**Background**

A space-medicine laboratory studies how people's sense of balance answers to turning and tilting. It needs a hydraulic rotating and tilting chair that holds a strapped-in adult while electrodes record the movement of the eyes. A small hydraulic-machine builder will make it.

**Goals**

- Carry a subject of up to 100 kg.
- Turn endlessly about the vertical at up to 360 degrees a second, and reach working speed within 4 s.
- Seat the subject on the turning axis or at least 0.5 m away from it. This is set between runs.
- During a run, roll at least 40 degrees to each side and recline at least 35 degrees, at 30 degrees a second.
- Keep the middle of the head under 1 g from turning. The laboratory's console limits the speed, but the rig must tell it what it needs to know.
- Bring two eye-movement signals out without a break, with the electrodes insulated from the machine.
- If oil or current fails, hold the occupied seat where it is, and let helpers right it by hand.

**Constraints**

- One rig a year.
- The room is 2.4 m high. Moving parts stay within 1.6 m of the turning axis, inside the laboratory's fence.
- The rig weighs no more than 1,000 kg.
- The concrete floor takes twelve M16 anchors on a 1,140 mm circle.
- The laboratory supplies 38 L/min of oil at 10 MPa through G1/2 connections, and 24 V.
- Parts and labour should stay below 150,000 euros.
- The builder can't bore in line across a finished frame, and no mould or casting pattern can be paid for by a single rig.

The designer's answer:

**What a run asks of the machine**

I estimate 97 kg for the carriage with its pedestal, 69 kg for the cradle and 57 kg for the seat. With the subject, 323 kg can stand off centre. The worst case is a runaway to 380 degrees a second, where the motor's oil flow is capped, with this mass 0.7 m out: 323 × 0.7 × 44 = 9.9 kN. Acting about 1.2 m up, and with the overhanging weight, it tips the base with about 14 kN m. On the given circle the most loaded anchor then sees 4 × 14 / (12 × 1.14) = 4.1 kN, which is light for an M16. The base therefore needs no counterweight.

**Stacking the axes under a 2.4 m ceiling**

Turning comes first, then the offset, then roll, with pitch nearest the subject. A ring round the seat would support roll on both sides. But the head clamp, raised and nodded up, reaches about 0.85 m from the roll axis and the rail's top is at 0.72 m, so the ring would need 0.72 + 2 × 0.85 = 2.42 m before it had any thickness. I carry the cradle from behind instead, on one leaning pedestal, with the roll axis at 1,266 mm.

The overhang bends the pedestal's two upright 40 × 60 × 4 tubes. The cradle, seat and subject put about 1 kN m on two sections of 11.5 cm³, or 43 MPa, without counting the webs between them. That is at rest. A runaway at full offset pulls with 226 × 0.6 × 44 = 6.0 kN about 0.65 m above the pedestal's foot, or 170 MPa on the tubes alone; the foot's welds must be worked out for it before release.

**A drum that hides the turning drive**

Plates and rolled panels of mild steel are welded into a conical drum on a 1,240 mm flange. A casting would need a pattern. One crossed-roller ring, 540 mm across, takes weight and tipping together.

The centre must stay free for oil and wires, so the motor stands beside the hollow spindle and drives it through a 1:1 toothed belt. The 315 cm³ motor gives 450 N m at 10 MPa and is rated at 400. I estimate 260 kg m² at full offset, so 150 degrees a second takes 260 × 2.62 / 400 = 1.7 s. At 360 degrees a second it drinks 60 × 0.315 = 18.9 L/min. A 20 L/min regulator caps it at about 380 degrees a second.

**Moving the seat off centre by hand**

The offset changes only at rest, so a powered slide would buy nothing during a run. The cost aim settles it: a handle, two clamp levers and a sprung index pin do the job. The carriage slides on PTFE liners for 600 mm, with pin holes every 100 mm, and bronze gibs hook under the rail heads. At a friction of 0.1 the empty carriage takes at least 220 N to push. The rail heads are milled after the ladder is welded, because welding would pull finished heads out of line.

The two oil hoses lie as rolling loops on a tray between the rails and stay connected over the whole travel. The wrapped cables' slack is wound round the rail and must be pushed along by hand.

**One tilt actuator, used twice**

A cylinder on a lever loses 29 per cent of its torque at 45 degrees, just where a top-heavy seat pulls hardest. A vane actuator gives the same torque throughout. With two vanes it gives 66 × (48² − 33²) × 10 MPa = 802 N m, or about 720 N m after the seals, and I rate it at 650. The occupied seat needs an estimated 245 N m in roll and 278 N m in pitch. At 30 degrees a second each axis uses 2.5 L/min, and its servo valve passes 5.

Vanes and hub are one piece of 42CrMo4. At the 12 MPa relief setting a vane's root bends with 12 × 15²/2 ÷ (12²/6) = 56 MPa, before the notch effect of its fillet. Barrel and end plates are turned from C45, and the dividers are milled bronze. The rotor runs in its own bushes and drives through a short spline, so a slightly tilted shaft can't load the vanes. Wider dividers give pitch its shorter range, and its end plates have their oil outlets moved to suit. Rotor, barrel, seals, bushes and servo valve are shared.

**Holding a top-heavy seat**

Each tilt axis has a spring-applied caliper that oil pressure holds open. Its 3.5 kN acts at 107 mm in roll and 141 mm in pitch, giving 375 and 490 N m. A lock valve also shuts both chambers. Brakes and lock valves have hand releases, so that helpers can right the seat.

**Cradle, seat and restraints**

The cradle's 75 × 25 mm beam is bent into a U and welded to its hoop and braces. Beam and braces are S355, because the right arm takes all the pitch torque. The builder can't bore both arms in line, so separate bearing blocks are shimmed on a 50 mm bar, bolted, and reamed for dowels.

Backrest and pan are 15 mm aluminium. They weigh about 18 kg, where steel would weigh 52 kg high on the tilting axes. The seat ends 2 degrees forward of upright, so that the lowered leg rest clears the rail.

Four-point webbing, shoulder pads, thigh pads and an ankle strap hold the body. The head clamp adjusts in height, nod and width, and its pads tilt on friction joints.

**Oil, signals and stops**

Oil passes a rotary union and two ways in the spindle wall. A 40-way slip ring hangs below the union, with a slinger in the open 14 mm gap to throw leaked oil clear. The amplifier sits under the seat, so the weak eye signals are raised before they reach the slip ring, and its barrier insulates the electrodes.

A centre switch and two tilt sensors tell the console which speed limit applies: 360 degrees a second when centred and within 8 degrees of upright in both roll and recline, 200 when centred at any tilt, and 150 off centre. Bearings, motor, valves, brakes, union, slip ring and sensors are bought.

**Building and servicing it**

The drum is welded and fitted out on trestles, then lowered over its drip tray on to the anchors. Rail fittings, carriage, pedestal, roll shaft, cradle and roll actuator follow. The seat goes between the arms before its trunnions are pushed out through the frames, and the pitch actuator, padding and head clamp come after it. The hatch covers close the drum last.

Three hatches open the drum. A belt change is slow: caliper, torque post, union hoses and slip-ring plug must come off.

**Check against the brief**

- **100 kg subject:** to be tested with ballast. Rated tilt torque is more than twice the estimated need.
- **360 degrees a second:** to be tested. The motor needs 18.9 of 20 L/min before its own leakage. If that exceeds 1.1 L/min, the regulator must be set higher and the runaway sums redone.
- **Working speed within 4 s:** to be tested; estimated at 1.7 s off centre and, centred, at (260 − 323 × (0.7² − 0.1²)) × 6.28 / 400 = 1.6 s to full speed.
- **Offset:** met, 0.6 m.
- **Roll and recline:** met, 45 degrees each way and 42 degrees back.
- **Tilt speed:** to be tested. The flow suffices, 2.5 of 5 L/min.
- **Head under 1 g:** met by calculation at 150 degrees a second off centre; 160 misses by a hair in one pose. Off centre, fully rolled and reclined, with the head clamp raised, the middle of the head is about 1.21 m out: 0.96 g at 160 degrees a second. With the clamp nodded up as well it is about 1.26 m out and reaches 1.00 g, so the console's limit off centre is 150: 1.26 × 2.62² / 9.81 = 0.88 g. Centred, with the clamp set the same way and 10 degrees of both roll and recline, it is 0.25 m out and would see about 1 g at 360, so full speed ends at 8 degrees: 0.21 × 6.28² / 9.81 = 0.84 g. At any tilt it is at most 0.72 m out when centred, which gives 0.89 g at 200. A runaway off centre would give 1.26 × 44 / 9.81 = 5.7 g. That stays open: the laboratory must be asked for an overspeed trip that follows the offset and the tilt. A centred subject's soles see about 3 g at full speed; whether that is allowed must be asked too.
- **Eye signals and insulation:** to be tested.
- **Holding on failure:** met by calculation for the seat's weight, 375 against 245 N m and 490 against 278 N m; to be tested while turning, after the turning loads are worked out. Righting by hand isn't shown: it takes about 278 / 0.54 = 515 N at the backrest's top, to be tried with ballast and two helpers.
- **Height:** met, under 2.2 m with the clamp raised and nodded.
- **Swept radius:** met, about 1.4 m at full offset, at the rear hoses and at the head when fully tilted.
- **Mass:** to be tested by weighing. I estimate about 880 kg.
- **Anchors, oil and 24 V:** met for the anchors, the oil flow and the 24 V, missed for one oil connection. All axes together use 24 of 38 L/min. The motor also needs a G1/4 drain line: can the laboratory take it back? A 5 V yaw encoder would need a supply that the laboratory doesn't give, so the encoder is a 24 V type. The amplifier needs 12 V, which a converter on its board makes from the 24 V, and the eye signals must be tested for its noise.
- **Cost:** not costed. The hand-set offset, shared actuator and welded structure serve it; parts and hours must be priced before release.

A runaway at full offset would bend a 12 mm index pin heavily, with an estimated 530 MPa at 360 degrees a second and 590 MPa at 380. That is too little margin for a pin that keeps an occupied seat from sliding outward. The pin is therefore 16 mm thick, in an M24 plunger and 17 mm holes: 590 × (12/16)³ = 249 MPa. It is hardened, and is still replaced after a runaway.

design.py (build123d, millimetres) builds the pieces and their assembly, and ends with product, the parts list, where each made piece names the folder of its shop programs. Part 1 of 7:

FILE: design.py
"""Hydraulic rotating and tilting vestibular chair: yaw, offset, roll and pitch."""

from functools import cache
from math import acos, atan2, cos, degrees, hypot, radians, sin, sqrt, tan

from build123d import *


# ---- Base. Its pieces are drawn with the rear hatch toward -Y.
DRUM_TURN = -17
FLANGE_D, FLANGE_BORE, FLANGE_T = 1240, 960, 25
STUD_CIRCLE, STUDS, JACKS, FIRST_JACK = 1140, 12, 4, -75
STUD_TOP, STUD_DEPTH = 75, 125
FOOT_RING_D, FOOT_RING_BORE, FOOT_RING_T = 1056, 1000, 20
DRUM_FOOT_R, DRUM_FOOT_Z, DRUM_TOP_Z, DRUM_WALL, DRUM_LEAN = 525, 46, 546, 8, 7.25
HATCH_TURNS = (0, 128, -128)
HATCH_FACE, HATCH_W, HATCH_H, HATCH_Z, HATCH_BORDER, HATCH_T = 535, 468, 346, 297, 26, 5
HATCH_OPENING = (48, 104, 402)  # degrees of arc, and from where to where up the wall
BOX_T, BOX_INSET, PANEL_T, HATCH_SCREW_X, HATCH_SCREW_Z = 4, 3, 2, 220, 159
HANDLE_X, HANDLE_Z, HANDLE_LEGS = -174, 372, (6, 142)
PORT_ANGLE, PORT_UP, PORT_BLOCK, PORT_PROUD = -31, 92, (76, 60, 70), 22
PORTS, COUPLING_L = [(-22, 9), (22, 9), (0, -18)], 190  # pressure, return, drain
EARTH_AT = (-20, -10)  # on both sides of the port block
SOCKET_ANGLE, SOCKET_UP, SOCKET_PAD_D, SOCKET_PAD_T, SOCKET_SCREW_CIRCLE = 193, 108, 50, 8, 54
TOP_Z, TOP_T, TOP_BORE, SEAT_DEPTH, VENTS = 545, 20, 450, 2, (310, 130)
RIB_ANGLES, RIB_T, RIB_H, RIB_FROM = (4, 64, 116, 176, 236, 304), 10, 90, 340
TRAY_D, TRAY_H, TRAY_T, TRAY_R = 950, 24, 1.5, 12

# ---- Yaw drive
RING_D, RING_BORE, RING_SPLIT, RING_H, RING_CIRCLES, RING_BOLTS = 540, 350, 446, 45, (505, 385), 24  # crossed roller ring RU445X
RING_Z = TOP_Z - SEAT_DEPTH
HUB_D, HUB_T, HUB_SPIGOT = 420, 20, 5
HUB_Z = RING_Z + RING_H
SPINDLE_Z, SPINDLE_D, SPINDLE_BORE, SPINDLE_SEAT_D, SPINDLE_SEAT_L = 355, 100, 40, 90, 105  # this leaves 65 over the pulleys, for the belt to pass
SPINDLE_FLANGE_D, SPINDLE_FLANGE_T, SPINDLE_CIRCLE, SPINDLE_WAYS, SPINDLE_PLAY, SEAT_PLAY = 180, 20, 150, 66, 0.1, 0.03
PULLEY_TEETH, PULLEY_D, PULLEY_H, BELT_W, BELT_CENTRES = 48, 211, 70, 55, 294
PULLEY_Z = SPINDLE_Z + SPINDLE_SEAT_L - PULLEY_H - 0.4
SPINDLE_BUSH, MOTOR_BUSH, BUSH_TAPER = (127, 64), (108, 51), 4  # taper bushes 3525 and 3020
DISC_D, DISC_T, KEYWAY_TOP = 290, 12, 50.4
SHELF_Z, SHELF_T, POST_D = SPINDLE_Z + 5, 20, 30
POSTS = [(140, 260), (-140, 260), (120, 390), (-120, 390)]
SLACKEN, TIGHTEN, SHELF_SLOT_W, JACK_LUG, JACK_LUG_Y, SLOT_WASHER = 22, 6, 14.5, (25, 20, 25), 310, (30, 13, 6)  # the motor plate's travel, and its two jack screws
MOTOR_PILOT, MOTOR_CIRCLE, MOTOR_D, MOTOR_L, MOTOR_SHAFT_D = 125, 160, 240, 190, 40
UNION_Z, UNION_D, UNION_CIRCLE, ARM_T, TORQUE_POST_X, TORQUE_POST_D = 240, 140, 120, 6, 300, 20
LEAK_GAP, SLINGER_D, SLINGER_UP, SLIP_RING_L = 14, 100, 7, 170  # the union's weep is thrown off between it and the slip ring, and drips into the tray
CALIPER_BOLTS = [(-35, -228), (35, -228)]
VALVE_BLOCK, VALVE_BLOCK_Y = (120, 110, 60), -333
VALVE_BLOCK_BOLTS, REGULATOR_L = [(42, 36), (-42, -16.5)], 60
NG6_SCREWS = [(-21.5, -15.5), (19, -16.25), (19, 16.25), (-21.5, 15.5)]  # ISO 4401-03 face
NG6_H, PRESSURE_SWITCH_L = 42, 70
ENCODER_H, TETHER_SCREWS, TETHER_PIN, TETHER_SLOT = 26, [(-74, -14), (-74, 14)], (-236, 0), (14, 6.2)

# ---- Turntable and rail
DECK_Z, DECK_T, DECK_D, SHEET_T, SHEET_D = 608, 15, 820, 2, 830
DECK_TOP = DECK_Z + DECK_T + SHEET_T
RIM_D, RIM_BORE, RIM_R, RIM_H, RIM_T = 940, 770, 52, 103, 2
RIM_SCREWS = [(x, y) for x in (-62, 62) for y in (-393, 393)]
BED_W, BED_L, BED_T = 336, 750, 12
RAIL_Z = DECK_Z + DECK_T + BED_T
RAIL_X, RAIL_TIP, RAIL_END = 117, -1260, 235
RAIL_FOOT, RAIL_WEB, RAIL_HEAD, RAIL_NECK = (78, 12), (12, 45), (36, 20), 7
RAIL_BAR, RAIL_STOCK = (40, 30), 2  # the heads are milled to size once the ladder is welded
RAIL_TOP = RAIL_Z + RAIL_FOOT[1] + RAIL_WEB[1] + RAIL_NECK + RAIL_HEAD[1]
RAIL_BOLTS = [(x, y) for x in (-22, 22) for y in (-350, -230, 215)]
RUNG, RUNG_WALL, RUNG_PITCH, FIRST_RUNG, INNER_RUNG = 50, 3, 192, -1105, 138
RUNG_YS = [FIRST_RUNG + k * RUNG_PITCH for k in range(4)]
RUNG_TOP = RAIL_Z + RAIL_FOOT[1] + RUNG
END_T, END_SCREW_ZS, TAB = 6, (20, 74), (26, 98, 3)
INDEX_Y, INDEX_Z, INDEX_PITCH, TRAVEL = -115, 669, 100, 600
INDEX_PIN, PLUNGER_D, PLUNGER_L, PLUNGER_BOSS = 16, 24, 33, (60, 32, 19)  # 9.9 kN, from a runaway to 380 degrees a second at full offset, bend the pin with 249 MPa
STOP_X, STOP_Z, BUFFER_L = -80, 710, 20
SWITCH_BRACKET, SWITCH_X, SWITCH_GAP, SWITCH_L = (10, 70, 25), -46, 2, 50  # the centre switch looks at the carriage's stop lug
GUIDE_XS, GUIDE_Y, GUIDE, GUIDE_SCREW_Y, GUIDE_KNOB = (190, 343), -18, (34, 354, 15), 110, (10, 160)
EYE_Y, EYE_BOLT_X, EYE_H = 120, 20, 57
EYE_X = sum(GUIDE_XS) / 2
RAIL_BLOCK_XS, RAIL_BLOCK_L, RAIL_BLOCK_H, RAIL_BLOCK_Y, RAIL_BLOCK_BOLT_XS = (-40, 96), 80, 50, -362, (-28, 30)
RAIL_BLOCK_PORTS, RAIL_WAY_UP, RAIL_BLOCK_RELIEF = [(52, 12), (82, -26)], 28, (77, 15)  # return and pressure
CABLE_WAYS = [(11.5, 15), (-9, 21)]  # place and bore for each of the two wrapped cables
# The carriage's two hoses lie as rolling loops on a tray under it. Their turns move half as far as the carriage and stop short of the ferrules, and nothing is uncoupled
HOSE_D, HOSE_GUARD_D, STRAND_XS, STRAND_TURN_YS, HOSE_SADDLE, SADDLE_SCREW_Y = 12, 20, (-28, -50), (24, 12), (44, 36, 16), 10
HOSE_TRAY_XS, HOSE_TRAY_YS, HOSE_TRAY_T, HOSE_TRAY_H, STANDOFF_L = (-63, 96), (-282, 82), 4, 18, 60
STANDOFFS = [(-46, 58), (62, 58), (-46, -262), (27, -262)]

# ---- Carriage and pedestal
CARRIAGE_Y, CARRIAGE_W, CARRIAGE_L, CARRIAGE_TOP, CARRIAGE_T = -50, 326, 316, 742, 12
CHEEK_T, CHEEK_Z, SLIDE_BAR, SLIDE_PLAY, GIB_W, GIB_T = 8, 652, (56, 32), 0.1, 28, 12
LINER_W, LINER_T, LINER_SCREW_YS, LINER_SINK = 34, 4, (-120, 0, 120), 0.5  # PTFE under the slides
PULL_Z, PULL_SPAN, PULL_H = 668, 160, 42  # the handle on the right cheek
SLIDE_SCREW_X, SLIDE_SCREW_YS = 145, (-140, -45, 45, 140)
CLAMP_YS, CLAMP_Z, CLAMP_REACH, LEVER_TURN, LUG_Y = (-172, -62), 709, 40, 180, 98
FOOT_D, FOOT_T, FOOT_BACK = 300, 25, -242
FOOT_TOP = CARRIAGE_TOP + FOOT_T
FOOT_BOLTS = [(x, y) for x in (-105, 105) for y in (70, -45)]
FOOT_DOWELS = [(-90, 12), (90, 12)]
COLUMN_X, COLUMN_TUBE, COLUMN_Y, COLUMN_LEAN, KNEE_Z, COLUMN_TOP = 95, (40, 60, 4), -460, 42, 1062, 1305
COLUMN_GAP = 2 * COLUMN_X - COLUMN_TUBE[0]
WEB_T, WEB_TOP, WEB_OFFSETS, CAP_T = 6, 1236, (-3, 23), 4
SPINE, SPINE_FRONT = (140, 50, 4), 76
LEDGE_T, FOOT_BLOCK, FOOT_BLOCK_Y, FOOT_PORT_X, FOOT_BLOCK_BOLT_X = 12, (130, 46, 46), -330, 17, 52
FOOT_BLOCK_Z = FOOT_TOP + LEDGE_T
PAD_R, PAD_T, PAD_Z = 74, 10, 1149
HEAD_BLOCK, HEAD_BLOCK_Z, HEAD_WAY_UP, HEAD_WAY_BACK = (148, 42, 66), 1138, 24, 32
HEAD_BLOCK_Y = COLUMN_Y + WEB_OFFSETS[0] - WEB_T / 2 - PAD_T
HEAD_PORT_XS, HEAD_BLOCK_SCREWS = (36, 62), [(-68, 7), (68, 7)]
HAND_VALVE_SCREWS, HAND_VALVE_Z, HAND_VALVE_T, HAND_VALVE_TURN = [(-16, 33), (16, 33), (-16, 12), (16, 12)], -9, 20, 90
HAND_SWITCH_AT, HAND_SWITCH_PLUG = (12, -30, 10), (8, 13)  # under the bypass valve
TUBE_D, TUBE_WALL, TUBE_R, TUBE_SLANT, FITTING_L, SOCKET_L, ELBOW_UP, ELBOW_OUT = 12, 1.5, 30, 45, 30, 14, 26, 34
RISER_LEG, FEED_LEG, FEED_KNEE_Z = 40, 38, 1190

# ---- Roll axis
AXIS_Z, ROLL_RANGE = 1266, 45
HOUSING_FRONT, HOUSING_BACK, HOUSING_D, HOUSING_BARREL_D, HOUSING_STEP = -385, -566, 150, 164, -492
TAPER_D, TAPER_BORE, TAPER_W, TAPER_RACE, TAPER_YS = 95, 60, 23, (89, 76), (-396, -526)  # 32012
ROLL_FLANGE_D, ROLL_FLANGE_T, ROLL_CIRCLE, SEAL_LAND_D = 156, 18, 130, 72
ROLL_BOLT_ANGLES, ROLL_BOLT_SEAT = (60, 90, 120, 240, 270, 300), 7  # above and below the cradle's beam, where a key reaches them

# ---- Vane actuator, the same on roll and pitch: 66 x (48^2 - 33^2) = 80 cm3 a radian, 800 N m at 10 MPa, less a tenth for the seals
VANE_D, VANE_BORE, VANE_HUB, VANE_L, VANE_JOURNAL = 128, 96, 66, 66, 50
VANE_FRONT_T, VANE_COVER_T, VANE_SPIGOT, VANE_CIRCLE, VANE_SCREWS, VANE_PILOT, TIE_SEAT = 10, 12, 15, 112, 12, 3, 7
VANE_T, VANE_FILLET, VANE_PLAY, VANE_TIP_PLAY, VANE_HUB_PLAY = 12, 3, 0.05, 0.1, 0.15  # vanes and hub are one piece: 90 MPa at a root when the reliefs open
ROLL_STOP, VANE_BUSH, VANE_BUSH_SEAT = ROLL_RANGE + 1, (55, 15), 15.5  # the vanes meet the dividers so many degrees from the middle
DIVIDER_PIN, OUTLET_R, OUTLET_PAST_STOP, OUTLET_D, GALLERY, GALLERY_D = (17.5, 36), 40, 7, 4, 3, 90
GROOVE_W, BARREL_GROOVES, JOURNAL_GROOVE = 3.4, (2.9, 12.1), 5  # for 2.5 mm O-rings
HUB_GROOVE_BORE, HUB_GROOVE_DEPTH, HUB_SEAL_T, HUB_SEAL_PLAY, HUB_RUBBER = 58.8, 3.6, 1.5, 0.15, 2.5  # the groove ends at the hub's rim, where the seals of vanes and dividers begin
SEAL_W, SEAL_T, SEAL_GLAND, SEAL_SQUEEZE, END_GROOVE = 4, 2.5, 2.5, 0.5, 2.7  # groove and sheet of the seals round each vane and divider
CHAMBER_Z = VANE_FRONT_T + VANE_SPIGOT
VANE_END = CHAMBER_Z + VANE_L + VANE_SPIGOT + VANE_COVER_T
ROTOR_ENDS, ROTOR_NECK, OIL_WAY = (-2, VANE_END - 1), 33, 4.8
# The rotor runs in its own bushes. Its short spline lies in the plane of the driven shaft's bearing, and lets that shaft tilt by 0.6 degrees
SPLINE_MODULE, SPLINE_TEETH, SPLINE_ANGLE, SPLINE_BACKLASH, SPLINE_ZS = 1.5, 25, 20, 0.08, (-44, -24)
SPLINE_BORE, SPLINE_RELIEF, SPLINE_OVER, CHIP_GROOVE = 35.4, 42, 2, 5
VALVE_SEAT, VALVE_SEAT_T, SIDE_PORT_Y, FEED_Y = (80, 46), 50, 11, 38.5
VALVE_PORT_R, VALVE_SCREWS = 9.9, [(x, z) for x in (-21.4, 21.4) for z in (-17.1, 17.1)]  # ISO 10372-03 face
VALVE_SEAT_SCREWS = [(-27, 24), (27, 24), (-29, -20), (29, -20)]
SEAT_BLANKS = [(11, -30), (-17, -35)]  # spare fixing holes, shut with screws
ROLL_SEAT_RIGHT, ROLL_SEAT_ANGLES = 55, (30, *range(150, 331, 30))
EAR_X, EAR_UNDER, EAR_PORT_X, EAR_PORT_PITCH = 84, -8, 72, 26  # both oil tubes of the roll valve enter this ear from below
EAR_WAY_Y, EAR_WAY_D, EAR_PLUG_PROUD = 13.5, 8.5, 2.4
RESTRICTOR_T, LOCK_VALVE_T, SERVO_BASE_T, SERVO_H, SERVO_PLUG_Z = 8, 22, 14, 38, 25
SENSOR_CIRCLE, SENSOR_D, SENSOR_H, EARTH_SCREW_X = 44, 34, 16, -32

# ---- Cradle and pitch axis
CRADLE_W, CRADLE_BACK, BEAM_T, BEAM_H, BEAM_R, ARM_TIPS = 780, -330, 25, 75, 50, (-50, -120)
ARM_X = (CRADLE_W - BEAM_T) / 2
BEAM_UNDER = AXIS_Z - BEAM_H / 2
CRADLE_HUB_D, CRADLE_HUB_T = 160, 20
CRADLE_HUB_HOLDS = [(-55, 0), (55, 0)]  # hold it on the mill, and lie behind the beam
HOOP_BAR, HOOP_X, HOOP_Y, HOOP_Z, HOOP_R = 25, ARM_X, -255, 1101, 64
HOOP_PEG, HOOP_PEG_X = (15, 24), -133
BRACE_Y, BRACE_TURN, UPRIGHT_X, UPRIGHT_T, UPRIGHT_KNEE, UPRIGHT_PAD = -150, 38, 190, 25, 1168, (64, 44, 12)
PITCH_Y, PITCH_RANGE = -45, (-2, 42)  # the seat reclines; on its forward stop the lowered leg rest stays 20 over the rail at any roll and offset
PITCH_STOP = (PITCH_RANGE[1] - PITCH_RANGE[0]) / 2 + 1  # wider dividers stop the seat one degree past each end of its range
PITCH_CLOCK = -sum(PITCH_RANGE) / 2  # the trunnions are turned so far from the vanes' middle
TRUNNION_BLOCK_X, TRUNNION_BLOCK_T, TRUNNION_TONGUE, SPACER_L = 294, 40, 160, 80
IDLE_BOSS_D, CAP_CIRCLE, CAP_T, TRUNNION_BORE = 96, 82, 6, 66
TONGUE_BOLTS, TONGUE_DOWELS, TONGUE_SEAT = [(95, -22), (95, 22), (143, 0)], [(120, -24), (120, 24)], 13
TRUNNION_D, TRUNNION_FLANGE_D, TRUNNION_FLANGE_T, TRUNNION_CIRCLE, PITCH_BEARING = 50, 96, 12, 74, (72, 12)  # 61910
TRUNNION_DOWEL_ANGLES = (30, 150, 210, 330)  # the dowels carry the pitch torque: 83 MPa of shear when the reliefs open
CRADLE_BLOCK, CRADLE_BLOCK_X, CRADLE_BLOCK_SCREWS, CRADLE_PORT_Z = (70, 70, 36), 240, [(-22, -18), (-22, 18)], 17

# ---- Brakes of roll and pitch: 3.5 kN at 107 and 141 from the axis hold 375 and 490 N m
TILT_BRAKE, TILT_BRAKE_ZS, TILT_BRAKE_THROAT, TILT_BRAKE_PAD, TILT_BRAKE_FOOT, TILT_BRAKE_BOLT_X = 76, (-24, 44), 32, 57, (128, 12, 40), 52
TILT_DISC_T, ROLL_SECTOR_R, ROLL_SECTOR_ARC, ROLL_SECTOR_ANGLES, ROLL_BRAKE_DROP, ROLL_SHELF = 10, 125, 126, (-30, 0, 30, 150, 180, 210), 164, (140, 90, 12)
QUADRANT_R, QUADRANT_W, QUADRANT_ARC, QUADRANT_POSTS, QUADRANT_POST_D, PITCH_BRAKE_NOSE = 143, 36, (-62, 63), [(22, 1398), (22, 1104.5)], 32, 84

# ---- Seat
BACK_Y, BACK_T, BACK_HALF, BACK_BOTTOM, BACK_TOP, CLOTH_T = -178, 15, 258, 1104, 1808, 2
BACK_STUDS = [(248, 1157), (248, 1411), (238, 1652), (214, 1785)]
BACK_BOLT_ZS, TOP_SCREW_XS, MIDDLE_STUDS = (1170, 1305, 1370), (66, 164, 184), [(76, 1794), (37, 1687), (-152, 1172)]
BRIDGE_XS, BRIDGE_FOOT_T, BRIDGE_LUG, BRIDGE_GAP, BRIDGE_BAR, BRIDGE_BAR_UP = (56, 194), 8, (10, 26), 52, (8, 70), 17
FRAME_T, FRAME_BAR, FRAME_BACK, FRAME_FRONT, FRAME_TOP = 20, 34, -186, 312, 1415
FRAME_EDGE_R, FRAME_SPOKE, FRAME_HORN_Y, FRAME_UPSTAND_Z = 4, 44, 44, 1275
PAN_Y, PAN_Z, PAN_L, PAN_T, PAN_BOLTS = -158, 1112, 490, 15, (90, 260, 430)  # level, square to the back
LEG_W, LEG_T, LEG_SIDE, LEG_L, LEG_DROP, LEG_GAP, LEG_Z = 340, 4, 90, 505, 12, 14, 1131
LEG_HINGE, LEG_RANGE, LEG_CLAMP_ARM, LEG_PLAY, LEG_BUSH_D, BOLT_NECK = (18, 26), 30, (130, 10), 2, 12, 8.4  # lowered, it bends the knees by 42 degrees
LEG_BRACKET_T, LEG_BRACKET_L, LEG_BRACKET_SCREWS, LEG_BRACKET_RIM = 15, 200, (-20, -60, -180), 26
LEG_PAD_YS, CALF_PAD_T, SHIN_PAD, SHIN_PAD_Z = (30, 296), 25, (88, 20), 52  # the side pads stand over the channel's edges
SOLE, SOLE_YS, SOLE_AT, SOLE_SCREW_ZS = (200, 15), range(390, 491, 25), 465, (24, 64)  # from the hollow of the knee to the sole
ANKLE_AT, ANKLE_SCREW_X, ANKLE_W, ANKLE_RISE = 320, 145, 38, 120
THIGH_PAD, THIGH_PAD_AT, THIGH_SCREW_ZS, ARM_DISC, ARM_DISC_AT = (120, 232, 32), (226, 1285), (1218, 1256), (56, 14), (-52, 1402)
ARM_POST, ARM_POST_Y, ARM_POST_ZS, ARM_POST_BOLT_ZS, COLLAR_T, COLLAR_PROUD = 25, 185, (1120, 1369), (1135, 1185), 12, 7
ARM_STEM_D, ARM_STEM_Z, ARM_STEM_FLAT, ARM_STEM_PLAY, ARM_LIFT, ARM_PLATE = 18, 1284, 7, 0.1, 40, (40, 250, 8)
ARM_CLAMP_L, ARMREST_SINK = 16, 7
CUSHION_T, CUSHION_R, COVER_T, COVER_WRAP, THIGH_WRAP = 52, 12, 1, 18, 24
ARMREST, ARMREST_R, ARMREST_X, ARMREST_Y, ARMREST_Z, ARMREST_SCREWS, ARMREST_STUD_Y = (60, 330, 34), 4, 288, 148, 1416, (-75, 75), 140
BRACKET, BRACKET_Z, SLOT_W, KNOB_X, SLOT_PIN, SHOULDER_TRAVEL = (140, 46, 25), 1620, 10.2, 373, 20, 75  # 660 N on a pad bend the bracket and its weld with 35 MPa
BRACKET_FOOT, BRACKET_RECESS = (6, 64), (26, 4)
SHOULDER_POST, SHOULDER_POST_AT, SHOULDER_POST_Z, YOKE_T, YOKE_REACH = (22, 86), (345, -46), 1588, 3, 54
SHOULDER_PAD, SHOULDER_PAD_TIP, SHOULDER_PAD_TAPER, SHOULDER_PAD_LEAN, SHOULDER_BACK_R = (120, 240, 42), 76, 4, 7, 8  # its thickness at half height
SHOULDER_PAD_UP, SHOULDER_PLATE_INSET, PAD_PLATE_T = 64, 16, 5  # above the yoke
YOKE_W, YOKE_SCREW_Z = 22, 22
STRAP_W, STRAP_T, STRAP_X, TAIL_W, CHEST_STRAP_L = 50, 2, 118, 25, 190
STRAP_LAP, TAIL_LAP, CHEST_LAYER_OVER = 80, 45, 12  # sewn with a box and cross, inside the chest strap's folds
ANCHOR_LAP, STRAP_RIVETS, RIVET_HEAD = 40, [(8, 0), (30, -15), (30, 15)], (9, 1)  # stitched and riveted; along and across the lap
LEFT_CHEST_Z, LEFT_TONGUE_Z, TONGUE_L, FORK_L, FORK_LEG, FORK_TURN, FORK_TRUNK = 1520, 1135, 38, 66, 14, 14, 34
# How the open harness lies: lengths, and folds (degrees toward the upper side, radius, slant of the fold line)
RIGHT_DRAPE = [76, (-180, 3, 38), 74, (29, 12, 0), 38, (47, 12, -53), 63, (85, 12, -58), 50, (-52, 12, 5), 8 + STRAP_LAP]
LAP_DRAPE = [70, (-24, 15, 0), 79, (-62, 8, 12), 18, (-60, 8, -18), 36, (43, 8, 44), 75, (180, 4, 8), 63, (-180, 4, 0), 70, (-85, 16, 26), 15, (-26, 16, 2), 64]
LAP_LEAN, LAP_SLIDE_AT = -LAP_DRAPE[1][0], (2, 60)  # the slide sits on this move, so far along it
LAP_ANCHOR, LONG_BELT_RUN = (PITCH_Y, 1140), 380  # below the hips, so that the belt pulls them down
LOOP_R, LOOP_TURN, LOOP_EASE, LOOP_LAP, EYE_REACH, EYE_UP = 4, 40, 8, 50, 32, 5  # a sewn loop, and the fitting in it
BOX, BOX_AT, BOX_SCREWS, BOARD, BOARD_SCREWS, BOARD_UP = (164, 100, 28), 300, (75, 43), (132, 64), (61, 27), 6
CONVERTER, CONVERTER_X = (32, 20, 10), -30  # at the seat cable's end of the board, away from the electrodes' lead
BUTTON_SCREW_YS = (245, 295)  # under the fingers of the right hand

# ---- Head clamp
HEAD_POST, HEAD_POST_Z, HEAD_LIFT = (20, 8, 142), 1692, (-4, 70)
POST_PIN, POST_PIN_D = (8, -8), 4  # in the guide; it ends the lift
POST_GUIDE, POST_GUIDE_Z, POST_GUIDE_SCREWS = (44, 48, 20), 1784, [(x, z) for x in (-16, 16) for z in (-17, 17)]
NOD_AT, LINK_W, NOD_RANGE, NOD_EYE = (-206, 1836), 18, 15, 14
TEMPLE_Y, TEMPLE_Z, TEMPLE_T, TEMPLE_END, TEMPLE_OPEN, TEMPLE_RANGE, TEMPLE_HUB = -168, 1911, 10, (113, 150), 55, (-8, 63), 22
TEMPLE_W, TEMPLE_TILT, TEMPLE_REACH, POST_LEVER_HUB, NOD_REACH = 11, 12, (58, 16, 10), (44, 14), (44, 14, 45)
TEMPLE_WASHER_T, THRUST_BEARING = 3, (21, 4)
CROSSBAR_Z, CROSSBAR_T, OCCIPUT_AT = 1906, 6, (57, 1880)
HEAD_PAD, HEAD_PAD_EDGE_R, HEAD_PAD_FLAT, HEAD_PAD_BEND, HEAD_PLATE = (106, 58, 20), 8, 28, (16, 55), (82, 42, 3)  # each wing curves so many degrees on this radius
PAD_TILTS = [(10, -8, -12), (10, 8, 12), (0, 0, 0), (0, -9, 0)]
SWIVEL_BALL, SWIVEL_UP, SWIVEL_DEPTH, SWIVEL_FLANGE, SWIVEL_CIRCLE, SWIVEL_RANGE = 10, 10, 7, (27, 2), 20, 10

X, Y, Z = Vector(1, 0, 0), Vector(0, 1, 0), Vector(0, 0, 1)
BACKWARD = Rot(90, 0, 0)  # a sketch's x and y become X and Z
SIDEWAYS = Plane.YZ.location  # a sketch's x and y become Y and Z
OVER = Rot(0, 180, 0)
TIGHT, SNUG = 0.03, 0.02  # interference of dowels and bearing cups, and of a bearing's tight ring
SLIP = 0.015  # play of a bearing's sliding ring
EDGE_BREAK = 0.3  # on cut edges that a hand can reach
CUT, KEEP = Mode.SUBTRACT, Mode.INTERSECT
G4, G2 = 13.16, 20.96  # ISO 228 G1/4 and G1/2
PITCH = {3: 0.5, 4: 0.7, 5: 0.8, 6: 1, 8: 1.25, 10: 1.5, 12: 1.75, 16: 2, 24: 2, 30: 1.5, 60: 2, G4: 1.337, G2: 1.814}
CLEARANCE = {3: 3.4, 4: 4.5, 5: 5.5, 6: 6.6, 8: 9, 10: 11, 12: 13.5, 16: 17.5}


# ---- Features and places


def sind(angle):
    return sin(radians(angle))


def cosd(angle):
    return cos(radians(angle))


def tand(angle):
    return tan(radians(angle))


def polar(radius, angle):
    return radius * cosd(angle), radius * sind(angle)


def circle_of(count, diameter, first=0):
    return [polar(diameter / 2, first + 360 * k / count) for k in range(count)]


def corners(x, y):
    return [(x, y), (-x, y), (-x, -y), (x, -y)]


def level(points, z):
    return [(x, y, z) for x, y in points]


def facing(point, way, x=None):
    """A place whose +Z points the given way."""
    return Plane(origin=point, x_dir=x, z_dir=way).location


def seats(points, way, frame=Location()):
    return [frame * facing(p, way) for p in points]


def rod(d, z0, z1, mode=Mode.ADD):
    with Locations((0, 0, (z0 + z1) / 2)):
        Cylinder(d / 2, abs(z1 - z0), mode=mode)


def block(xs, ys, zs, mode=Mode.ADD):
    with Locations((sum(xs) / 2, sum(ys) / 2, sum(zs) / 2)):
        Box(*(abs(b - a) for a, b in (xs, ys, zs)), mode=mode)


def span(size):
    return -size / 2, size / 2


def hexagon(flats, z0, z1, mode=Mode.ADD):
    rim = Wire.make_polygon(level(circle_of(6, flats / cosd(30)), z0))
    add(Solid.extrude(Face(rim), (0, 0, z1 - z0)), mode=mode)


def lead_in(size, *rims):
    """Chamfers the round edges given as (diameter, height)."""
    chamfer([e for e in edges().filter_by(GeomType.CIRCLE) if any(abs(2 * e.radius - d) < 0.01 and (e.arc_center - Z * z).length < 0.01 for d, z in rims)], size)


def break_edges():
    """Breaks the edges of both sides of a flat piece."""
    levels = edges().group_by(Axis.Z)
    chamfer(levels[0] + levels[-1], EDGE_BREAK)


def bore(points, way, *profile):
    """Cuts a hole of the profile (radius, depth) at each point."""
    rim = Wire.make_polygon([(0, 0, 0), *((r, 0, depth) for r, depth in profile), *([(0, 0, profile[-1][1])] if profile[-1][0] else [])])
    with Locations(*seats(points, way)):
        add(Solid.revolve(Face(rim), 360, Axis.Z), mode=CUT)


def drill(d, points, way, depth, blind=False):
    bore(points, way, (d / 2, 0), (d / 2, depth), *[(0, depth + 0.3 * d)] * blind)


def clear(size, points, way, depth):
    drill(CLEARANCE[size], points, way, depth)


def countersink(size, points, way, depth, below=0):
    r, head = CLEARANCE[size] / 2, 1.12 * size + below
    bore(points, way, (head, 0), (r, head - r), (r, depth))


def counterbore(size, points, way, depth, seat):
    r, head = CLEARANCE[size] / 2, {4: 4, 5: 5, 6: 5.5, 8: 7.5, 10: 9, 12: 10}[size]
    bore(points, way, (head, 0), (head, seat), (r, seat), (r, depth))


def tap(size, points, way, depth, through=False):
    core, pilot = round((size - PITCH[size]) * 20) / 40, depth + 3 * PITCH[size]
    bore(points, way, (size / 2, 0), (size / 2, depth), *([] if through else [(core, depth), (core, pilot), (0, pilot + 0.6 * core)]))


def port(size, points, way, reach, through=False):
    """A pipe thread and the oil way behind it."""
    depth, r = {G4: (12, 3.5), G2: (15, 5.5)}[size]
    core = round((size - PITCH[size]) * 20) / 40
    bore(points, way, (size / 2, 0), (size / 2, depth), (core, depth), (core, depth + 4), (r, depth + 4 + 0.6 * (core - r)), (r, reach), *[(0, reach + 0.6 * r)] * (not through))


def keyseat(width, length, place, depth):
    with BuildSketch(Plane(place)) as slot:
        SlotOverall(length, width)
    extrude(slot.sketch, amount=-depth, mode=CUT)


def outline(*points):
    """A face through the points (x, y) or (x, y, corner radius)."""
    with BuildSketch() as face:
        Polygon(*[p[:2] for p in points], align=None)
        for x, y, radius in [p for p in points if len(p) > 2]:
            fillet(face.vertices().sort_by_distance((x, y, 0))[0], radius)
    return face.sketch


def plate(face, thickness, mode=Mode.ADD, z=0):
    extrude(Pos(0, 0, z) * face, amount=thickness, dir=Z, mode=mode)


def rounded(width, height, radius, at=(0, 0)):
    with BuildSketch() as face:
        with Locations(at):
            RectangleRounded(width, height, radius)
    return face.sketch


def folded(points, thickness, radius, width):
    """A strip along a middle line in XZ, bent to an inside radius."""
    with BuildSketch(Plane.XZ) as side:
        with BuildLine():
            FilletPolyline(*points, radius=radius + thickness / 2)
        trace(line_width=thickness)
    extrude(side.sketch, amount=width / 2, both=True)


def bent(points, radius, section):
    """Bar or tube of a section, bent along a middle line that starts in XY."""
    with BuildLine() as middle:
        FilletPolyline(*points, radius=radius)
    line = Wire(middle.line.edges())
    sweep(Plane(origin=line @ 0, x_dir=Z, z_dir=line % 0) * section, path=line)


def hollow_section(width, height, wall):
    with BuildSketch() as face:
        RectangleRounded(width, height, 1.5 * wall)
        RectangleRounded(width - 2 * wall, height - 2 * wall, 0.5 * wall, mode=CUT)
    return face.sketch


def bar_section(height, width):
    with BuildSketch() as face:
        Rectangle(height, width)
    return face.sketch


def tube_section():
    with BuildSketch() as face:
        Circle(TUBE_D / 2)
        Circle(TUBE_D / 2 - TUBE_WALL, mode=CUT)
    return face.sketch


def sawn(section, length, start=0, end=0):
    """A length along Z, whose ends rise toward +Y by these angles."""
    plate(section, length + 200, z=-100)
    split(bisect_by=Plane(origin=(0, 0, 0), z_dir=(0, -sind(start), cosd(start))), keep=Keep.TOP)
    split(bisect_by=Plane(origin=(0, 0, length), z_dir=(0, -sind(end), cosd(end))), keep=Keep.BOTTOM)


def arc_slot(radius, first, last, width):
    with BuildSketch() as face:
        with BuildLine(mode=Mode.PRIVATE) as middle:
            CenterArc((0, 0), radius, first, last - first)
        SlotArc(middle.edges()[0], width)
    return face.sketch


def stop_slot(radius, first, last, pin_d, play=0.6):
    """Wider than its pin, which still meets its ends at the two angles."""
    short = degrees(play / 2 / radius)
    return arc_slot(radius, first + short, last - short, pin_d + play)


# ---- Standard parts


@cache
def cap_screw(size, length):
    """ISO 4762"""
    head, key = {3: (5.5, 2.5), 4: (7, 3), 5: (8.5, 4), 6: (10, 5), 8: (13, 6), 10: (16, 8), 12: (18, 10)}[size]
    with BuildPart() as screw:
        rod(size, -length, 0)
        rod(head, 0, size)
        hexagon(key, 0.45 * size, size, CUT)
    return screw.part


@cache
def sunk_screw(size, length):
    """ISO 10642"""
    with BuildPart() as screw:
        rod(size, -length, 0)
        Cone(size / 2, 1.12 * size, 0.62 * size, align=(Align.CENTER, Align.CENTER, Align.MAX))
        hexagon(0.62 * size, -0.4 * size, 0, CUT)
    return screw.part


@cache
def button_screw(size, length):
    """ISO 7380"""
    with BuildPart() as screw:
        rod(1.75 * size, 0, 0.55 * size)
        fillet(screw.edges().sort_by(Axis.Z)[-1], 0.45 * size)
        rod(size, -length, 0)
        hexagon(0.62 * size, 0.2 * size, size, CUT)
    return screw.part


@cache
def hex_bolt(size, length):
    """ISO 4017"""
    flats, head = {8: (13, 5.3), 10: (16, 6.4), 12: (18, 7.5)}[size]
    with BuildPart() as bolt:
        rod(size, -length, 0)
        hexagon(flats, 0, head)
    return bolt.part


@cache
def shoulder_screw():
    """ISO 7379 6 x 10, M5; the shoulder seats at z = 0."""
    with BuildPart() as screw:
        rod(5, -9.5, 0)
        rod(6, 0, 10)
        rod(10, 10, 14.5)
        hexagon(3, 12, 14.5, CUT)
    return screw.part


@cache
def pin(d, z0, z1):
    """Dowel, stud or set screw"""
    with BuildPart() as part:
        rod(d, z0, z1)
        lead_in(0.1 * d, (d, z0), (d, z1))
    return part.part


@cache
def sleeve(outside, inside, height):
    """Washer, spacer, seal or bearing ring"""
    with BuildPart() as part:
        rod(outside, 0, height)
        rod(inside, 0, height, CUT)
    return part.part


@cache
def nut(size, thin=False):
    """ISO 4032, or ISO 4035"""
    flats, height = {10: (16, 8.4), 12: (18, 10.8), 16: (24, 14.8)}[size]
    with BuildPart() as part:
        hexagon(flats, 0, size / 2 if thin else height)
        rod(size, 0, height, CUT)
    return part.part


@cache
def lock_nut():
    """ISO 7040 M6"""
    with BuildPart() as part:
        hexagon(10, 0, 5.2)
        rod(9.4, 5.2, 7)
        rod(6, 0, 7, CUT)
    return part.part


@cache
def grease_nipple():
    """DIN 71412 A M6"""
    with BuildPart() as nipple:
        rod(6, -5.5, 0)
        hexagon(7, 0, 3)
        rod(6.5, 3, 10)
        fillet(nipple.edges().sort_by(Axis.Z)[-1], 2)
    return nipple.part


@cache
def cable_lug():
    """For M6; the barrel points along +X."""
    with BuildPart() as lug:
        rod(12, 0, 1)
        block((0, 12), span(7), (0, 1))
        block((10, 20), span(7), (0, 6))
        rod(6.4, 0, 1, CUT)
    return lug.part


@cache
def o_ring(inside, cord):
    with BuildPart() as ring:
        Torus((inside + cord) / 2, cord / 2)
    return ring.part


@cache
def key(width, height, length):
    """DIN 6885 A, along X, on z = 0"""
    with BuildPart() as part:
        with BuildSketch():
            SlotOverall(length, width)
        extrude(amount=height)
    return part.part


@cache
def hose_end(size):
    """Straight adaptor with the hose's swivel nut and ferrule."""
    flats, thread, way, k = {G4: (19, 11, 7, 1), G2: (27, 14, 11, 1.5)}[size]
    with BuildPart() as end:
        rod(size, -thread, 52 * k)
        hexagon(flats, 0, 7 * k)
        hexagon(flats, 11 * k, 24 * k)
        rod(flats, 27 * k, 52 * k)
        rod(way, -thread, 52 * k, CUT)
    return end.part


@cache
def quick_coupling():
    """Both halves, with the hose's ferrule."""
    with BuildPart() as coupling:
        rod(G2, -14, COUPLING_L)
        hexagon(27, 0, 26)
        rod(38, 34, 84)
        hexagon(30, 84, 100)
        hexagon(32, 106, 128)
        rod(30, 134, COUPLING_L)
        rod(11, -14, COUPLING_L, CUT)
    return coupling.part


@cache
def tube_fitting():
    with BuildPart() as fitting:
        rod(G4, -11, 0)
        hexagon(19, 0, 7)
        rod(16, 7, 14)
        hexagon(22, 14, FITTING_L)
        rod(7, -11, FITTING_L, CUT)
        rod(TUBE_D, FITTING_L - SOCKET_L, FITTING_L, CUT)
    return fitting.part


@cache
def screw_plug(size, length):
    """Its top lies at z = 0."""
    with BuildPart() as plug:
        rod(size, -length, 0)
        hexagon(0.5 * size, -4, 0, CUT)
    return plug.part


@cache
def elbow(up=ELBOW_UP, tee=False):
    """The outlet points along +X, and a tee's second one the other way; the lock nut holds it as it is turned."""
    with BuildPart() as fitting:
        rod(G4, -11, up)
        hexagon(19, 0, 8)
        block(span(19), span(19), (up - 10, up + 10))
        for way in [X, -X][:1 + tee]:
            with Locations(facing((0, 0, up), way, Y)):
                rod(16, 0, 18)
                hexagon(22, 18, ELBOW_OUT)
                rod(7, 0, ELBOW_OUT, CUT)
                rod(TUBE_D, ELBOW_OUT - SOCKET_L, ELBOW_OUT, CUT)
        rod(7, -11, up + 5, CUT)
    return fitting.part


@cache
def clamp_lever(size, shank, reach, hub=24, rise=20):
    """The stud points to -Z, the arm along +X."""
    with BuildPart() as lever:
        rod(2 * size, 0, hub)
        fillet(lever.edges().sort_by(Axis.Z)[-1], 0.6 * size)
        rod(size, -shank, 0)
        with Locations(lever_tip(0, hub, rise)):
            rod(7, 0, reach)
    return lever.part


def lever_tip(reach, hub=24, rise=20):
    return facing((0, 0, 0.55 * hub), (cosd(rise), 0, sind(rise))) * Pos(0, 0, reach)


@cache
def ball_knob(ball=20):
    with BuildPart() as knob:
        Sphere(ball / 2)
        rod(7, -ball, 0, CUT)
    return knob.part


@cache
def knob(size, shank, d, height, key_size=0):
    with BuildPart() as part:
        rod(d, 4, height)
        fillet(part.edges(), 3)
        rod(0.75 * d, 0, 5)
        rod(size, -shank, 0)
        if key_size:
            hexagon(key_size, height - 6, height, CUT)
    return part.part


# ---- Base

DRUM = Rot(0, 0, DRUM_TURN)
HATCHES = [DRUM * Rot(0, 0, turn) for turn in HATCH_TURNS]
BOX_HALF, BOX_FRONT = HATCH_W / 2 - BOX_INSET, HATCH_FACE - HATCH_T
BOX_ZS = (HATCH_Z - HATCH_H / 2 + BOX_INSET, HATCH_Z + HATCH_H / 2 - BOX_INSET)
DRUM_SLANT = (DRUM_TOP_Z - DRUM_FOOT_Z) / cosd(DRUM_LEAN)
HATCH_FIXINGS = [*[Pos(x, 0) for x in span(2 * HATCH_SCREW_X)], *[Pos(0, z) * Rot(0, 0, 90) for z in span(2 * HATCH_SCREW_Z)]]  # at both cheeks, sill and roof
TOP_UNDER = TOP_Z - TOP_T
SHELF_TOP = SHELF_Z + SHELF_T
BRAKE_POSTS, MOTOR_SCREWS = [(x, -y) for x, y in POSTS], circle_of(4, MOTOR_CIRCLE, 45)
MOTOR = DRUM * Pos(0, BELT_CENTRES, SHELF_Z)
MOTOR_VALVE = MOTOR * facing((MOTOR_D / 2, 0, -110), X, Y)
VALVE_BLOCK_AT = DRUM * Pos(0, VALVE_BLOCK_Y, SHELF_Z - VALVE_BLOCK[2])


def drum_radius(z):
    return DRUM_FOOT_R - (z - DRUM_FOOT_Z) * tand(DRUM_LEAN)


def wall_point(up, out=0):
    """Radius and height of a point so far up the drum's wall, and so far out from it."""
    return DRUM_FOOT_R - up * sind(DRUM_LEAN) + out * cosd(DRUM_LEAN), DRUM_FOOT_Z + up * cosd(DRUM_LEAN) + out * sind(DRUM_LEAN)


def on_wall(angle, up):
    r, z = wall_point(up)
    return Rot(0, 0, angle) * facing((r, 0, z), (cosd(DRUM_LEAN), 0, sind(DRUM_LEAN)), Y)


def wall_sector(middle, arc, low, high, mode=Mode.ADD):
    past = 2 * (mode == CUT)
    section = outline(wall_point(low, past), wall_point(high, past), wall_point(high, -DRUM_WALL - past), wall_point(low, -DRUM_WALL - past))
    revolve(Rot(0, 0, middle - arc / 2) * BACKWARD * section, Axis.Z, arc, mode=mode)


PORT_AT, SOCKET_AT = DRUM * on_wall(PORT_ANGLE, PORT_UP), DRUM * on_wall(SOCKET_ANGLE, SOCKET_UP)
SOCKET_SCREWS = circle_of(4, SOCKET_SCREW_CIRCLE, 45)
PORT_OPENING = (8.72, PORT_UP - PORT_BLOCK[1] / 2 - 0.2, PORT_UP + PORT_BLOCK[1] / 2 + 0.4)
SEAMS = (-90, HATCH_TURNS[1] - 90, HATCH_TURNS[2] + 270, 270)  # the drum's panels meet in the middle of the hatches
RIGHT_PANEL, FRONT_PANEL, LEFT_PANEL = [((a + b) / 2, b - a) for a, b in zip(SEAMS, SEAMS[1:])]
HATCH_OPENINGS = [(seam, *HATCH_OPENING) for seam in SEAMS]
RIGHT_OPENINGS, FRONT_OPENINGS, LEFT_OPENINGS = [*HATCH_OPENINGS[:2], (PORT_ANGLE, *PORT_OPENING)], HATCH_OPENINGS[1:3], HATCH_OPENINGS[2:]
SOCKET_OPENINGS = [(SOCKET_ANGLE, SOCKET_UP, SOCKET_PAD_D + 0.6)]


@cache
def make_floor_flange():
    with BuildPart() as flange:
        rod(FLANGE_D, 0, FLANGE_T)
        rod(FLANGE_BORE, 0, FLANGE_T, CUT)
        break_edges()
        clear(16, level(circle_of(STUDS, STUD_CIRCLE), 0), Z, FLANGE_T)
        tap(12, level(circle_of(JACKS, STUD_CIRCLE, FIRST_JACK), 0), Z, FLANGE_T, through=True)
    return flange.part


@cache
def make_foot_ring():
    with BuildPart() as ring:
        rod(FOOT_RING_D, 0, FOOT_RING_T)
        rod(FOOT_RING_BORE, 0, FOOT_RING_T, CUT)
        break_edges()
    return ring.part


def drum_panel(middle, arc, openings, round_holes=()):
    with BuildPart() as panel:
        wall_sector(middle, arc, 0, DRUM_SLANT)
        for opening in openings:
            wall_sector(*opening, CUT)
        for angle, up, d in round_holes:
            with Locations(on_wall(angle, up)):
                rod(d, -2 * DRUM_WALL, 2, CUT)
    return panel.part


@cache
def make_right_drum_panel():
    return drum_panel(*RIGHT_PANEL, RIGHT_OPENINGS)


@cache
def make_front_drum_panel():
    return drum_panel(*FRONT_PANEL, FRONT_OPENINGS)


@cache
def make_left_drum_panel():
    return drum_panel(*LEFT_PANEL, LEFT_OPENINGS, SOCKET_OPENINGS)


def drum_inside(z):
    return drum_radius(z) - DRUM_WALL / cosd(DRUM_LEAN)


@cache
def make_bearing_plate():
    with BuildPart() as top:
        rod(2 * drum_inside(TOP_Z) - 0.1, 0, TOP_T)
        rod(TOP_BORE, 0, TOP_T, CUT)
        rod(RING_D + 0.1, TOP_T - SEAT_DEPTH, TOP_T, CUT)  # pilot for the RU445 ring
        tap(12, level(circle_of(RING_BOLTS, RING_CIRCLES[0], 7.5), 0), Z, TOP_T, through=True)
        clear(12, level(POSTS + BRAKE_POSTS, 0), Z, TOP_T)
        tap(12, [(TORQUE_POST_X, 0, 0)], Z, TOP_T, through=True)
        tap(5, level([TETHER_PIN], 0), Z, TOP_T, through=True)
        drill(9, level(corners(*VENTS), 0), Z, TOP_T)  # vents under the deck
    return top.part


@cache
def make_rib():
    with BuildPart() as rib:
        foot = drum_inside(TOP_UNDER - RIB_H) - 0.05
        plate(outline((RIB_FROM, 0), (RIB_FROM, -12), (foot - 12, -RIB_H), (foot, -RIB_H), (drum_inside(TOP_UNDER - 12) - 0.05, -12), (drum_inside(TOP_UNDER) - 12, 0)), RIB_T, z=-RIB_T / 2)
    return rib.part


@cache
def make_hatch_cheek():
    back = [sqrt(drum_radius(z) ** 2 - (BOX_HALF - BOX_T) ** 2) + 0.15 for z in BOX_ZS]
    with BuildPart() as cheek:
        plate(outline((-BOX_FRONT, BOX_ZS[0]), (-back[0], BOX_ZS[0]), (-back[1], BOX_ZS[1]), (-BOX_FRONT, BOX_ZS[1])), BOX_T)
        break_edges()
    return cheek.part

def hatch_board(z):
    with BuildPart() as board:
        block(span(2 * (BOX_HALF - BOX_T)), (-BOX_FRONT, 0), (0, BOX_T))
        rod(2 * drum_radius(z) + 0.1, 0, BOX_T, CUT)
    return board.part


@cache
def make_hatch_roof():
    return hatch_board(BOX_ZS[1] - BOX_T)


@cache
def make_hatch_sill():
    return hatch_board(BOX_ZS[0])


@cache
def make_hatch_lug():
    with BuildPart() as lug:
        block(span(14), span(25), (0, 12))
        tap(6, [(0, 0, 0)], Z, 12, through=True)
    return lug.part


@cache
def make_hatch_frame():
    with BuildPart() as frame:
        plate(rounded(HATCH_W, HATCH_H, 10), HATCH_T)
        plate(rounded(HATCH_W - 2 * HATCH_BORDER, HATCH_H - 2 * HATCH_BORDER, 3), HATCH_T, CUT)
        break_edges()
        clear(6, [at.position for at in HATCH_FIXINGS], Z, HATCH_T)
    return frame.part


HANDLE_SCREWS = [(HANDLE_X + leg, HANDLE_Z + 10 - HATCH_Z) for leg in HANDLE_LEGS]


@cache
def make_hatch_panel():
    with BuildPart() as panel:
        plate(rounded(HATCH_W - 2 * HATCH_BORDER + 8, HATCH_H - 2 * HATCH_BORDER + 8, 4), PANEL_T)
        clear(5, level(HANDLE_SCREWS, 0), Z, PANEL_T)
    return panel.part


@cache
def make_hatch_handle():
    with BuildPart() as handle:
        plate(outline((0, 0), (0, -50, 3), (120, -50, 3), (150, -18, 5), (150, 0), (134, 0), (134, -15, 4), (114, -38, 4), (12, -38, 4), (12, 0)), 20)
        tap(5, [(leg, 0, 10) for leg in HANDLE_LEGS], -Y, 10)
    return handle.part


@cache
def make_port_block():
    w, h, length = PORT_BLOCK
    with BuildPart() as body:
        block(span(w), span(h), (-length, 0))
        for z, way in ((0, -Z), (-length, Z)):
            port(G2, level(PORTS[:2], z), way, length / 2, through=True)
            port(G4, level(PORTS[2:], z), way, length / 2, through=True)
        for side in (-1, 1):
            tap(6, [(side * w / 2, *EARTH_AT)], -side * X, 11)
    return body.part


@cache
def make_socket_pad():
    with BuildPart() as pad:
        rod(66, 0, SOCKET_PAD_T)
        rod(SOCKET_PAD_D, -10, 0)
        rod(32, -10, SOCKET_PAD_T, CUT)
        lead_in(1, (66, SOCKET_PAD_T), (SOCKET_PAD_D, -10))
        tap(4, level(SOCKET_SCREWS, SOCKET_PAD_T), -Z, SOCKET_PAD_T, through=True)
    return pad.part


@cache
def socket():
    with BuildPart() as part:
        rod(64, 0, 3)
        rod(31, -30, 20)
        rod(27, 4, 20, CUT)
        clear(4, level(SOCKET_SCREWS, 0), Z, 3)
    return part.part


@cache
def plug():
    with BuildPart() as part:
        rod(27, 0, 16)
        rod(38, 16, 34)
        rod(30, 34, 52)
        rod(22, 52, 66)
    return part.part


@cache
def make_drip_tray():
    with BuildPart() as tray:
        rod(TRAY_D, 0, TRAY_H)
        fillet(tray.edges().sort_by(Axis.Z)[0], TRAY_R + TRAY_T)
        offset(amount=-TRAY_T, openings=tray.faces().sort_by(Axis.Z)[-1])
    return tray.part


@cache
def stop_pendant():
    with BuildPart() as part:
        rod(56, 0, 42)
        fillet(part.edges().sort_by(Axis.Z)[-1], 8)
    return part.part


@cache
def mushroom():
    with BuildPart() as part:
        rod(44, 8, 28)
        fillet(part.edges().sort_by(Axis.Z)[-1], 15)
        rod(22, 0, 8)
    return part.part


# ---- Yaw drive


@cache
def main_ring(inner):
    """The outer ring is counterbored from above, the inner one from below."""
    with BuildPart() as ring:
        rod(RING_SPLIT - 0.2 if inner else RING_D, 0, RING_H)
        rod(RING_BORE if inner else RING_SPLIT + 0.2, 0, RING_H, CUT)
        counterbore(12, level(circle_of(RING_BOLTS, RING_CIRCLES[inner], 7.5), 0 if inner else RING_H), Z if inner else -Z, RING_H, 13)
    return ring.part


@cache
def make_hub_plate():
    with BuildPart() as hub:
        rod(HUB_D, 0, HUB_T)
        rod(RING_BORE - 0.1, -HUB_SPIGOT, 0)  # pilot in the RU445 ring
        rod(SPINDLE_D, -HUB_SPIGOT, HUB_T, CUT)
        clear(12, level(circle_of(RING_BOLTS, RING_CIRCLES[1], 7.5), 0), Z, HUB_T)
        tap(10, level(circle_of(8, SPINDLE_CIRCLE, 22.5), -HUB_SPIGOT), Z, HUB_T + HUB_SPIGOT, through=True)
    return hub.part


SPINDLE_SHOULDER, SPINDLE_L = HUB_Z - HUB_SPIGOT - SPINDLE_Z, RAIL_Z - SPINDLE_Z
SPINDLE_GLAND_D, SPINDLE_GLAND = 17, 1.5
SPINDLE_KEY, SPINDLE_KEY_Z = (25, 14, 90), 52  # DIN 6885 A 25 x 14 x 90


@cache
def make_spindle():
    with BuildPart() as spindle:
        rod(SPINDLE_SEAT_D - SEAT_PLAY, 0, SPINDLE_SEAT_L)
        rod(SPINDLE_D - SPINDLE_PLAY, SPINDLE_SEAT_L, SPINDLE_L)
        rod(SPINDLE_FLANGE_D, SPINDLE_SHOULDER - SPINDLE_FLANGE_T, SPINDLE_SHOULDER)
        rod(SPINDLE_BORE, 0, SPINDLE_L, CUT)
        lead_in(1, (SPINDLE_SEAT_D - SEAT_PLAY, 0), (SPINDLE_D - SPINDLE_PLAY, SPINDLE_SEAT_L), (SPINDLE_D - SPINDLE_PLAY, SPINDLE_L), (SPINDLE_BORE, 0), (SPINDLE_BORE, SPINDLE_L))
        clear(10, level(circle_of(8, SPINDLE_CIRCLE, 22.5), SPINDLE_SHOULDER), -Z, SPINDLE_FLANGE_T)
        bore(level(circle_of(2, SPINDLE_WAYS), SPINDLE_L), -Z, (G4 / 2, 0), (G4 / 2, 12), (5.9, 12), (5.9, SPINDLE_L))
        drill(SPINDLE_GLAND_D, level(circle_of(2, SPINDLE_WAYS), 0), Z, SPINDLE_GLAND)  # for O-rings 13 x 2
        tap(8, level(circle_of(4, SPINDLE_WAYS, 45), 0), Z, 14)
        keyseat(SPINDLE_KEY[0], SPINDLE_KEY[2], facing((0, SPINDLE_SEAT_D / 2, SPINDLE_KEY_Z), Y, Z), 9)
    return spindle.part


def bush_cone(bush, mode=Mode.ADD):
    d, length = bush
    Cone(d / 2, d / 2 - length * tand(BUSH_TAPER), length, align=(Align.CENTER, Align.CENTER, Align.MIN), mode=mode)


@cache
def pulley(bush):
    with BuildPart() as wheel:
        rod(PULLEY_D, 0, PULLEY_H)
        drill(9, level(circle_of(PULLEY_TEETH, PULLEY_D - 3.4), 0), Z, PULLEY_H)
        rod(PULLEY_D + 12, 0, 4)
        rod(PULLEY_D + 12, PULLEY_H - 4, PULLEY_H)
        bush_cone(bush, CUT)
        rod(bush[0] - 2 * bush[1] * tand(BUSH_TAPER), 0, PULLEY_H, CUT)
    return wheel.part


@cache
def taper_bush(bush, shaft, key_width, key_top):
    """Slit; its own screws draw it into the pulley and shut it on the shaft."""
    with BuildPart() as part:
        bush_cone(bush)
        rod(shaft, 0, bush[1], CUT)
        block(span(key_width), (0, key_top), (0, bush[1]), CUT)
        block(span(2), (-bush[0], 0), (0, bush[1]), CUT)
        for x in span(bush[0] - 14):
            with Locations((x, 0)):
                hexagon(8, 0, 6, CUT)
    return part.part


@cache
def belt():
    with BuildPart() as loop:
        with BuildSketch():
            with Locations((0, BELT_CENTRES / 2)):
                SlotCenterToCenter(BELT_CENTRES, PULLEY_D + 8, rotation=90)
                SlotCenterToCenter(BELT_CENTRES, PULLEY_D, rotation=90, mode=CUT)
        extrude(amount=BELT_W)
    return loop.part


DISC_HUB_D, DISC_HUB_H, CALIPER_PORT = 130, PULLEY_Z - SPINDLE_Z, (36, -170, -30)
DISC_SETS = [((*polar(DISC_HUB_D / 2, angle), (DISC_T + DISC_HUB_H) / 2), Vector(polar(1, angle))) for angle in (90, 180)]


@cache
def make_brake_disc():
    with BuildPart() as disc:
        rod(DISC_D, 0, DISC_T)
        rod(DISC_HUB_D, 0, DISC_HUB_H)
        rod(SPINDLE_SEAT_D, 0, DISC_HUB_H, CUT)
        lead_in(1, (SPINDLE_SEAT_D, 0), (SPINDLE_SEAT_D, DISC_HUB_H), (DISC_HUB_D, DISC_HUB_H), (DISC_D, 0), (DISC_D, DISC_T))
        block((0, KEYWAY_TOP), span(SPINDLE_KEY[0]), (0, DISC_HUB_H), CUT)
        for point, out in DISC_SETS:
            tap(10, [point], -out, (DISC_HUB_D - SPINDLE_SEAT_D) / 2 + 1, through=True)
    return disc.part


@cache
def caliper():
    with BuildPart() as body:
        plate(rounded(110, 82, 12, (0, -157)), 62, z=-30)
        block(span(120), (-150, 0), (-6, -4 + DISC_T), CUT)
        plate(rounded(104, 62, 8, (0, -217)), 14, z=-14)
        clear(12, level(CALIPER_BOLTS, 0), -Z, 14)
        port(G4, [CALIPER_PORT], Z, 18)
    return body.part


@cache
def make_shelf_post():
    with BuildPart() as post:
        rod(POST_D, 0, TOP_UNDER - SHELF_TOP)
        lead_in(1, (POST_D, 0), (POST_D, TOP_UNDER - SHELF_TOP))
        tap(12, [(0, 0, 0)], Z, 24)
        tap(12, [(0, 0, TOP_UNDER - SHELF_TOP)], -Z, 24)
    return post.part
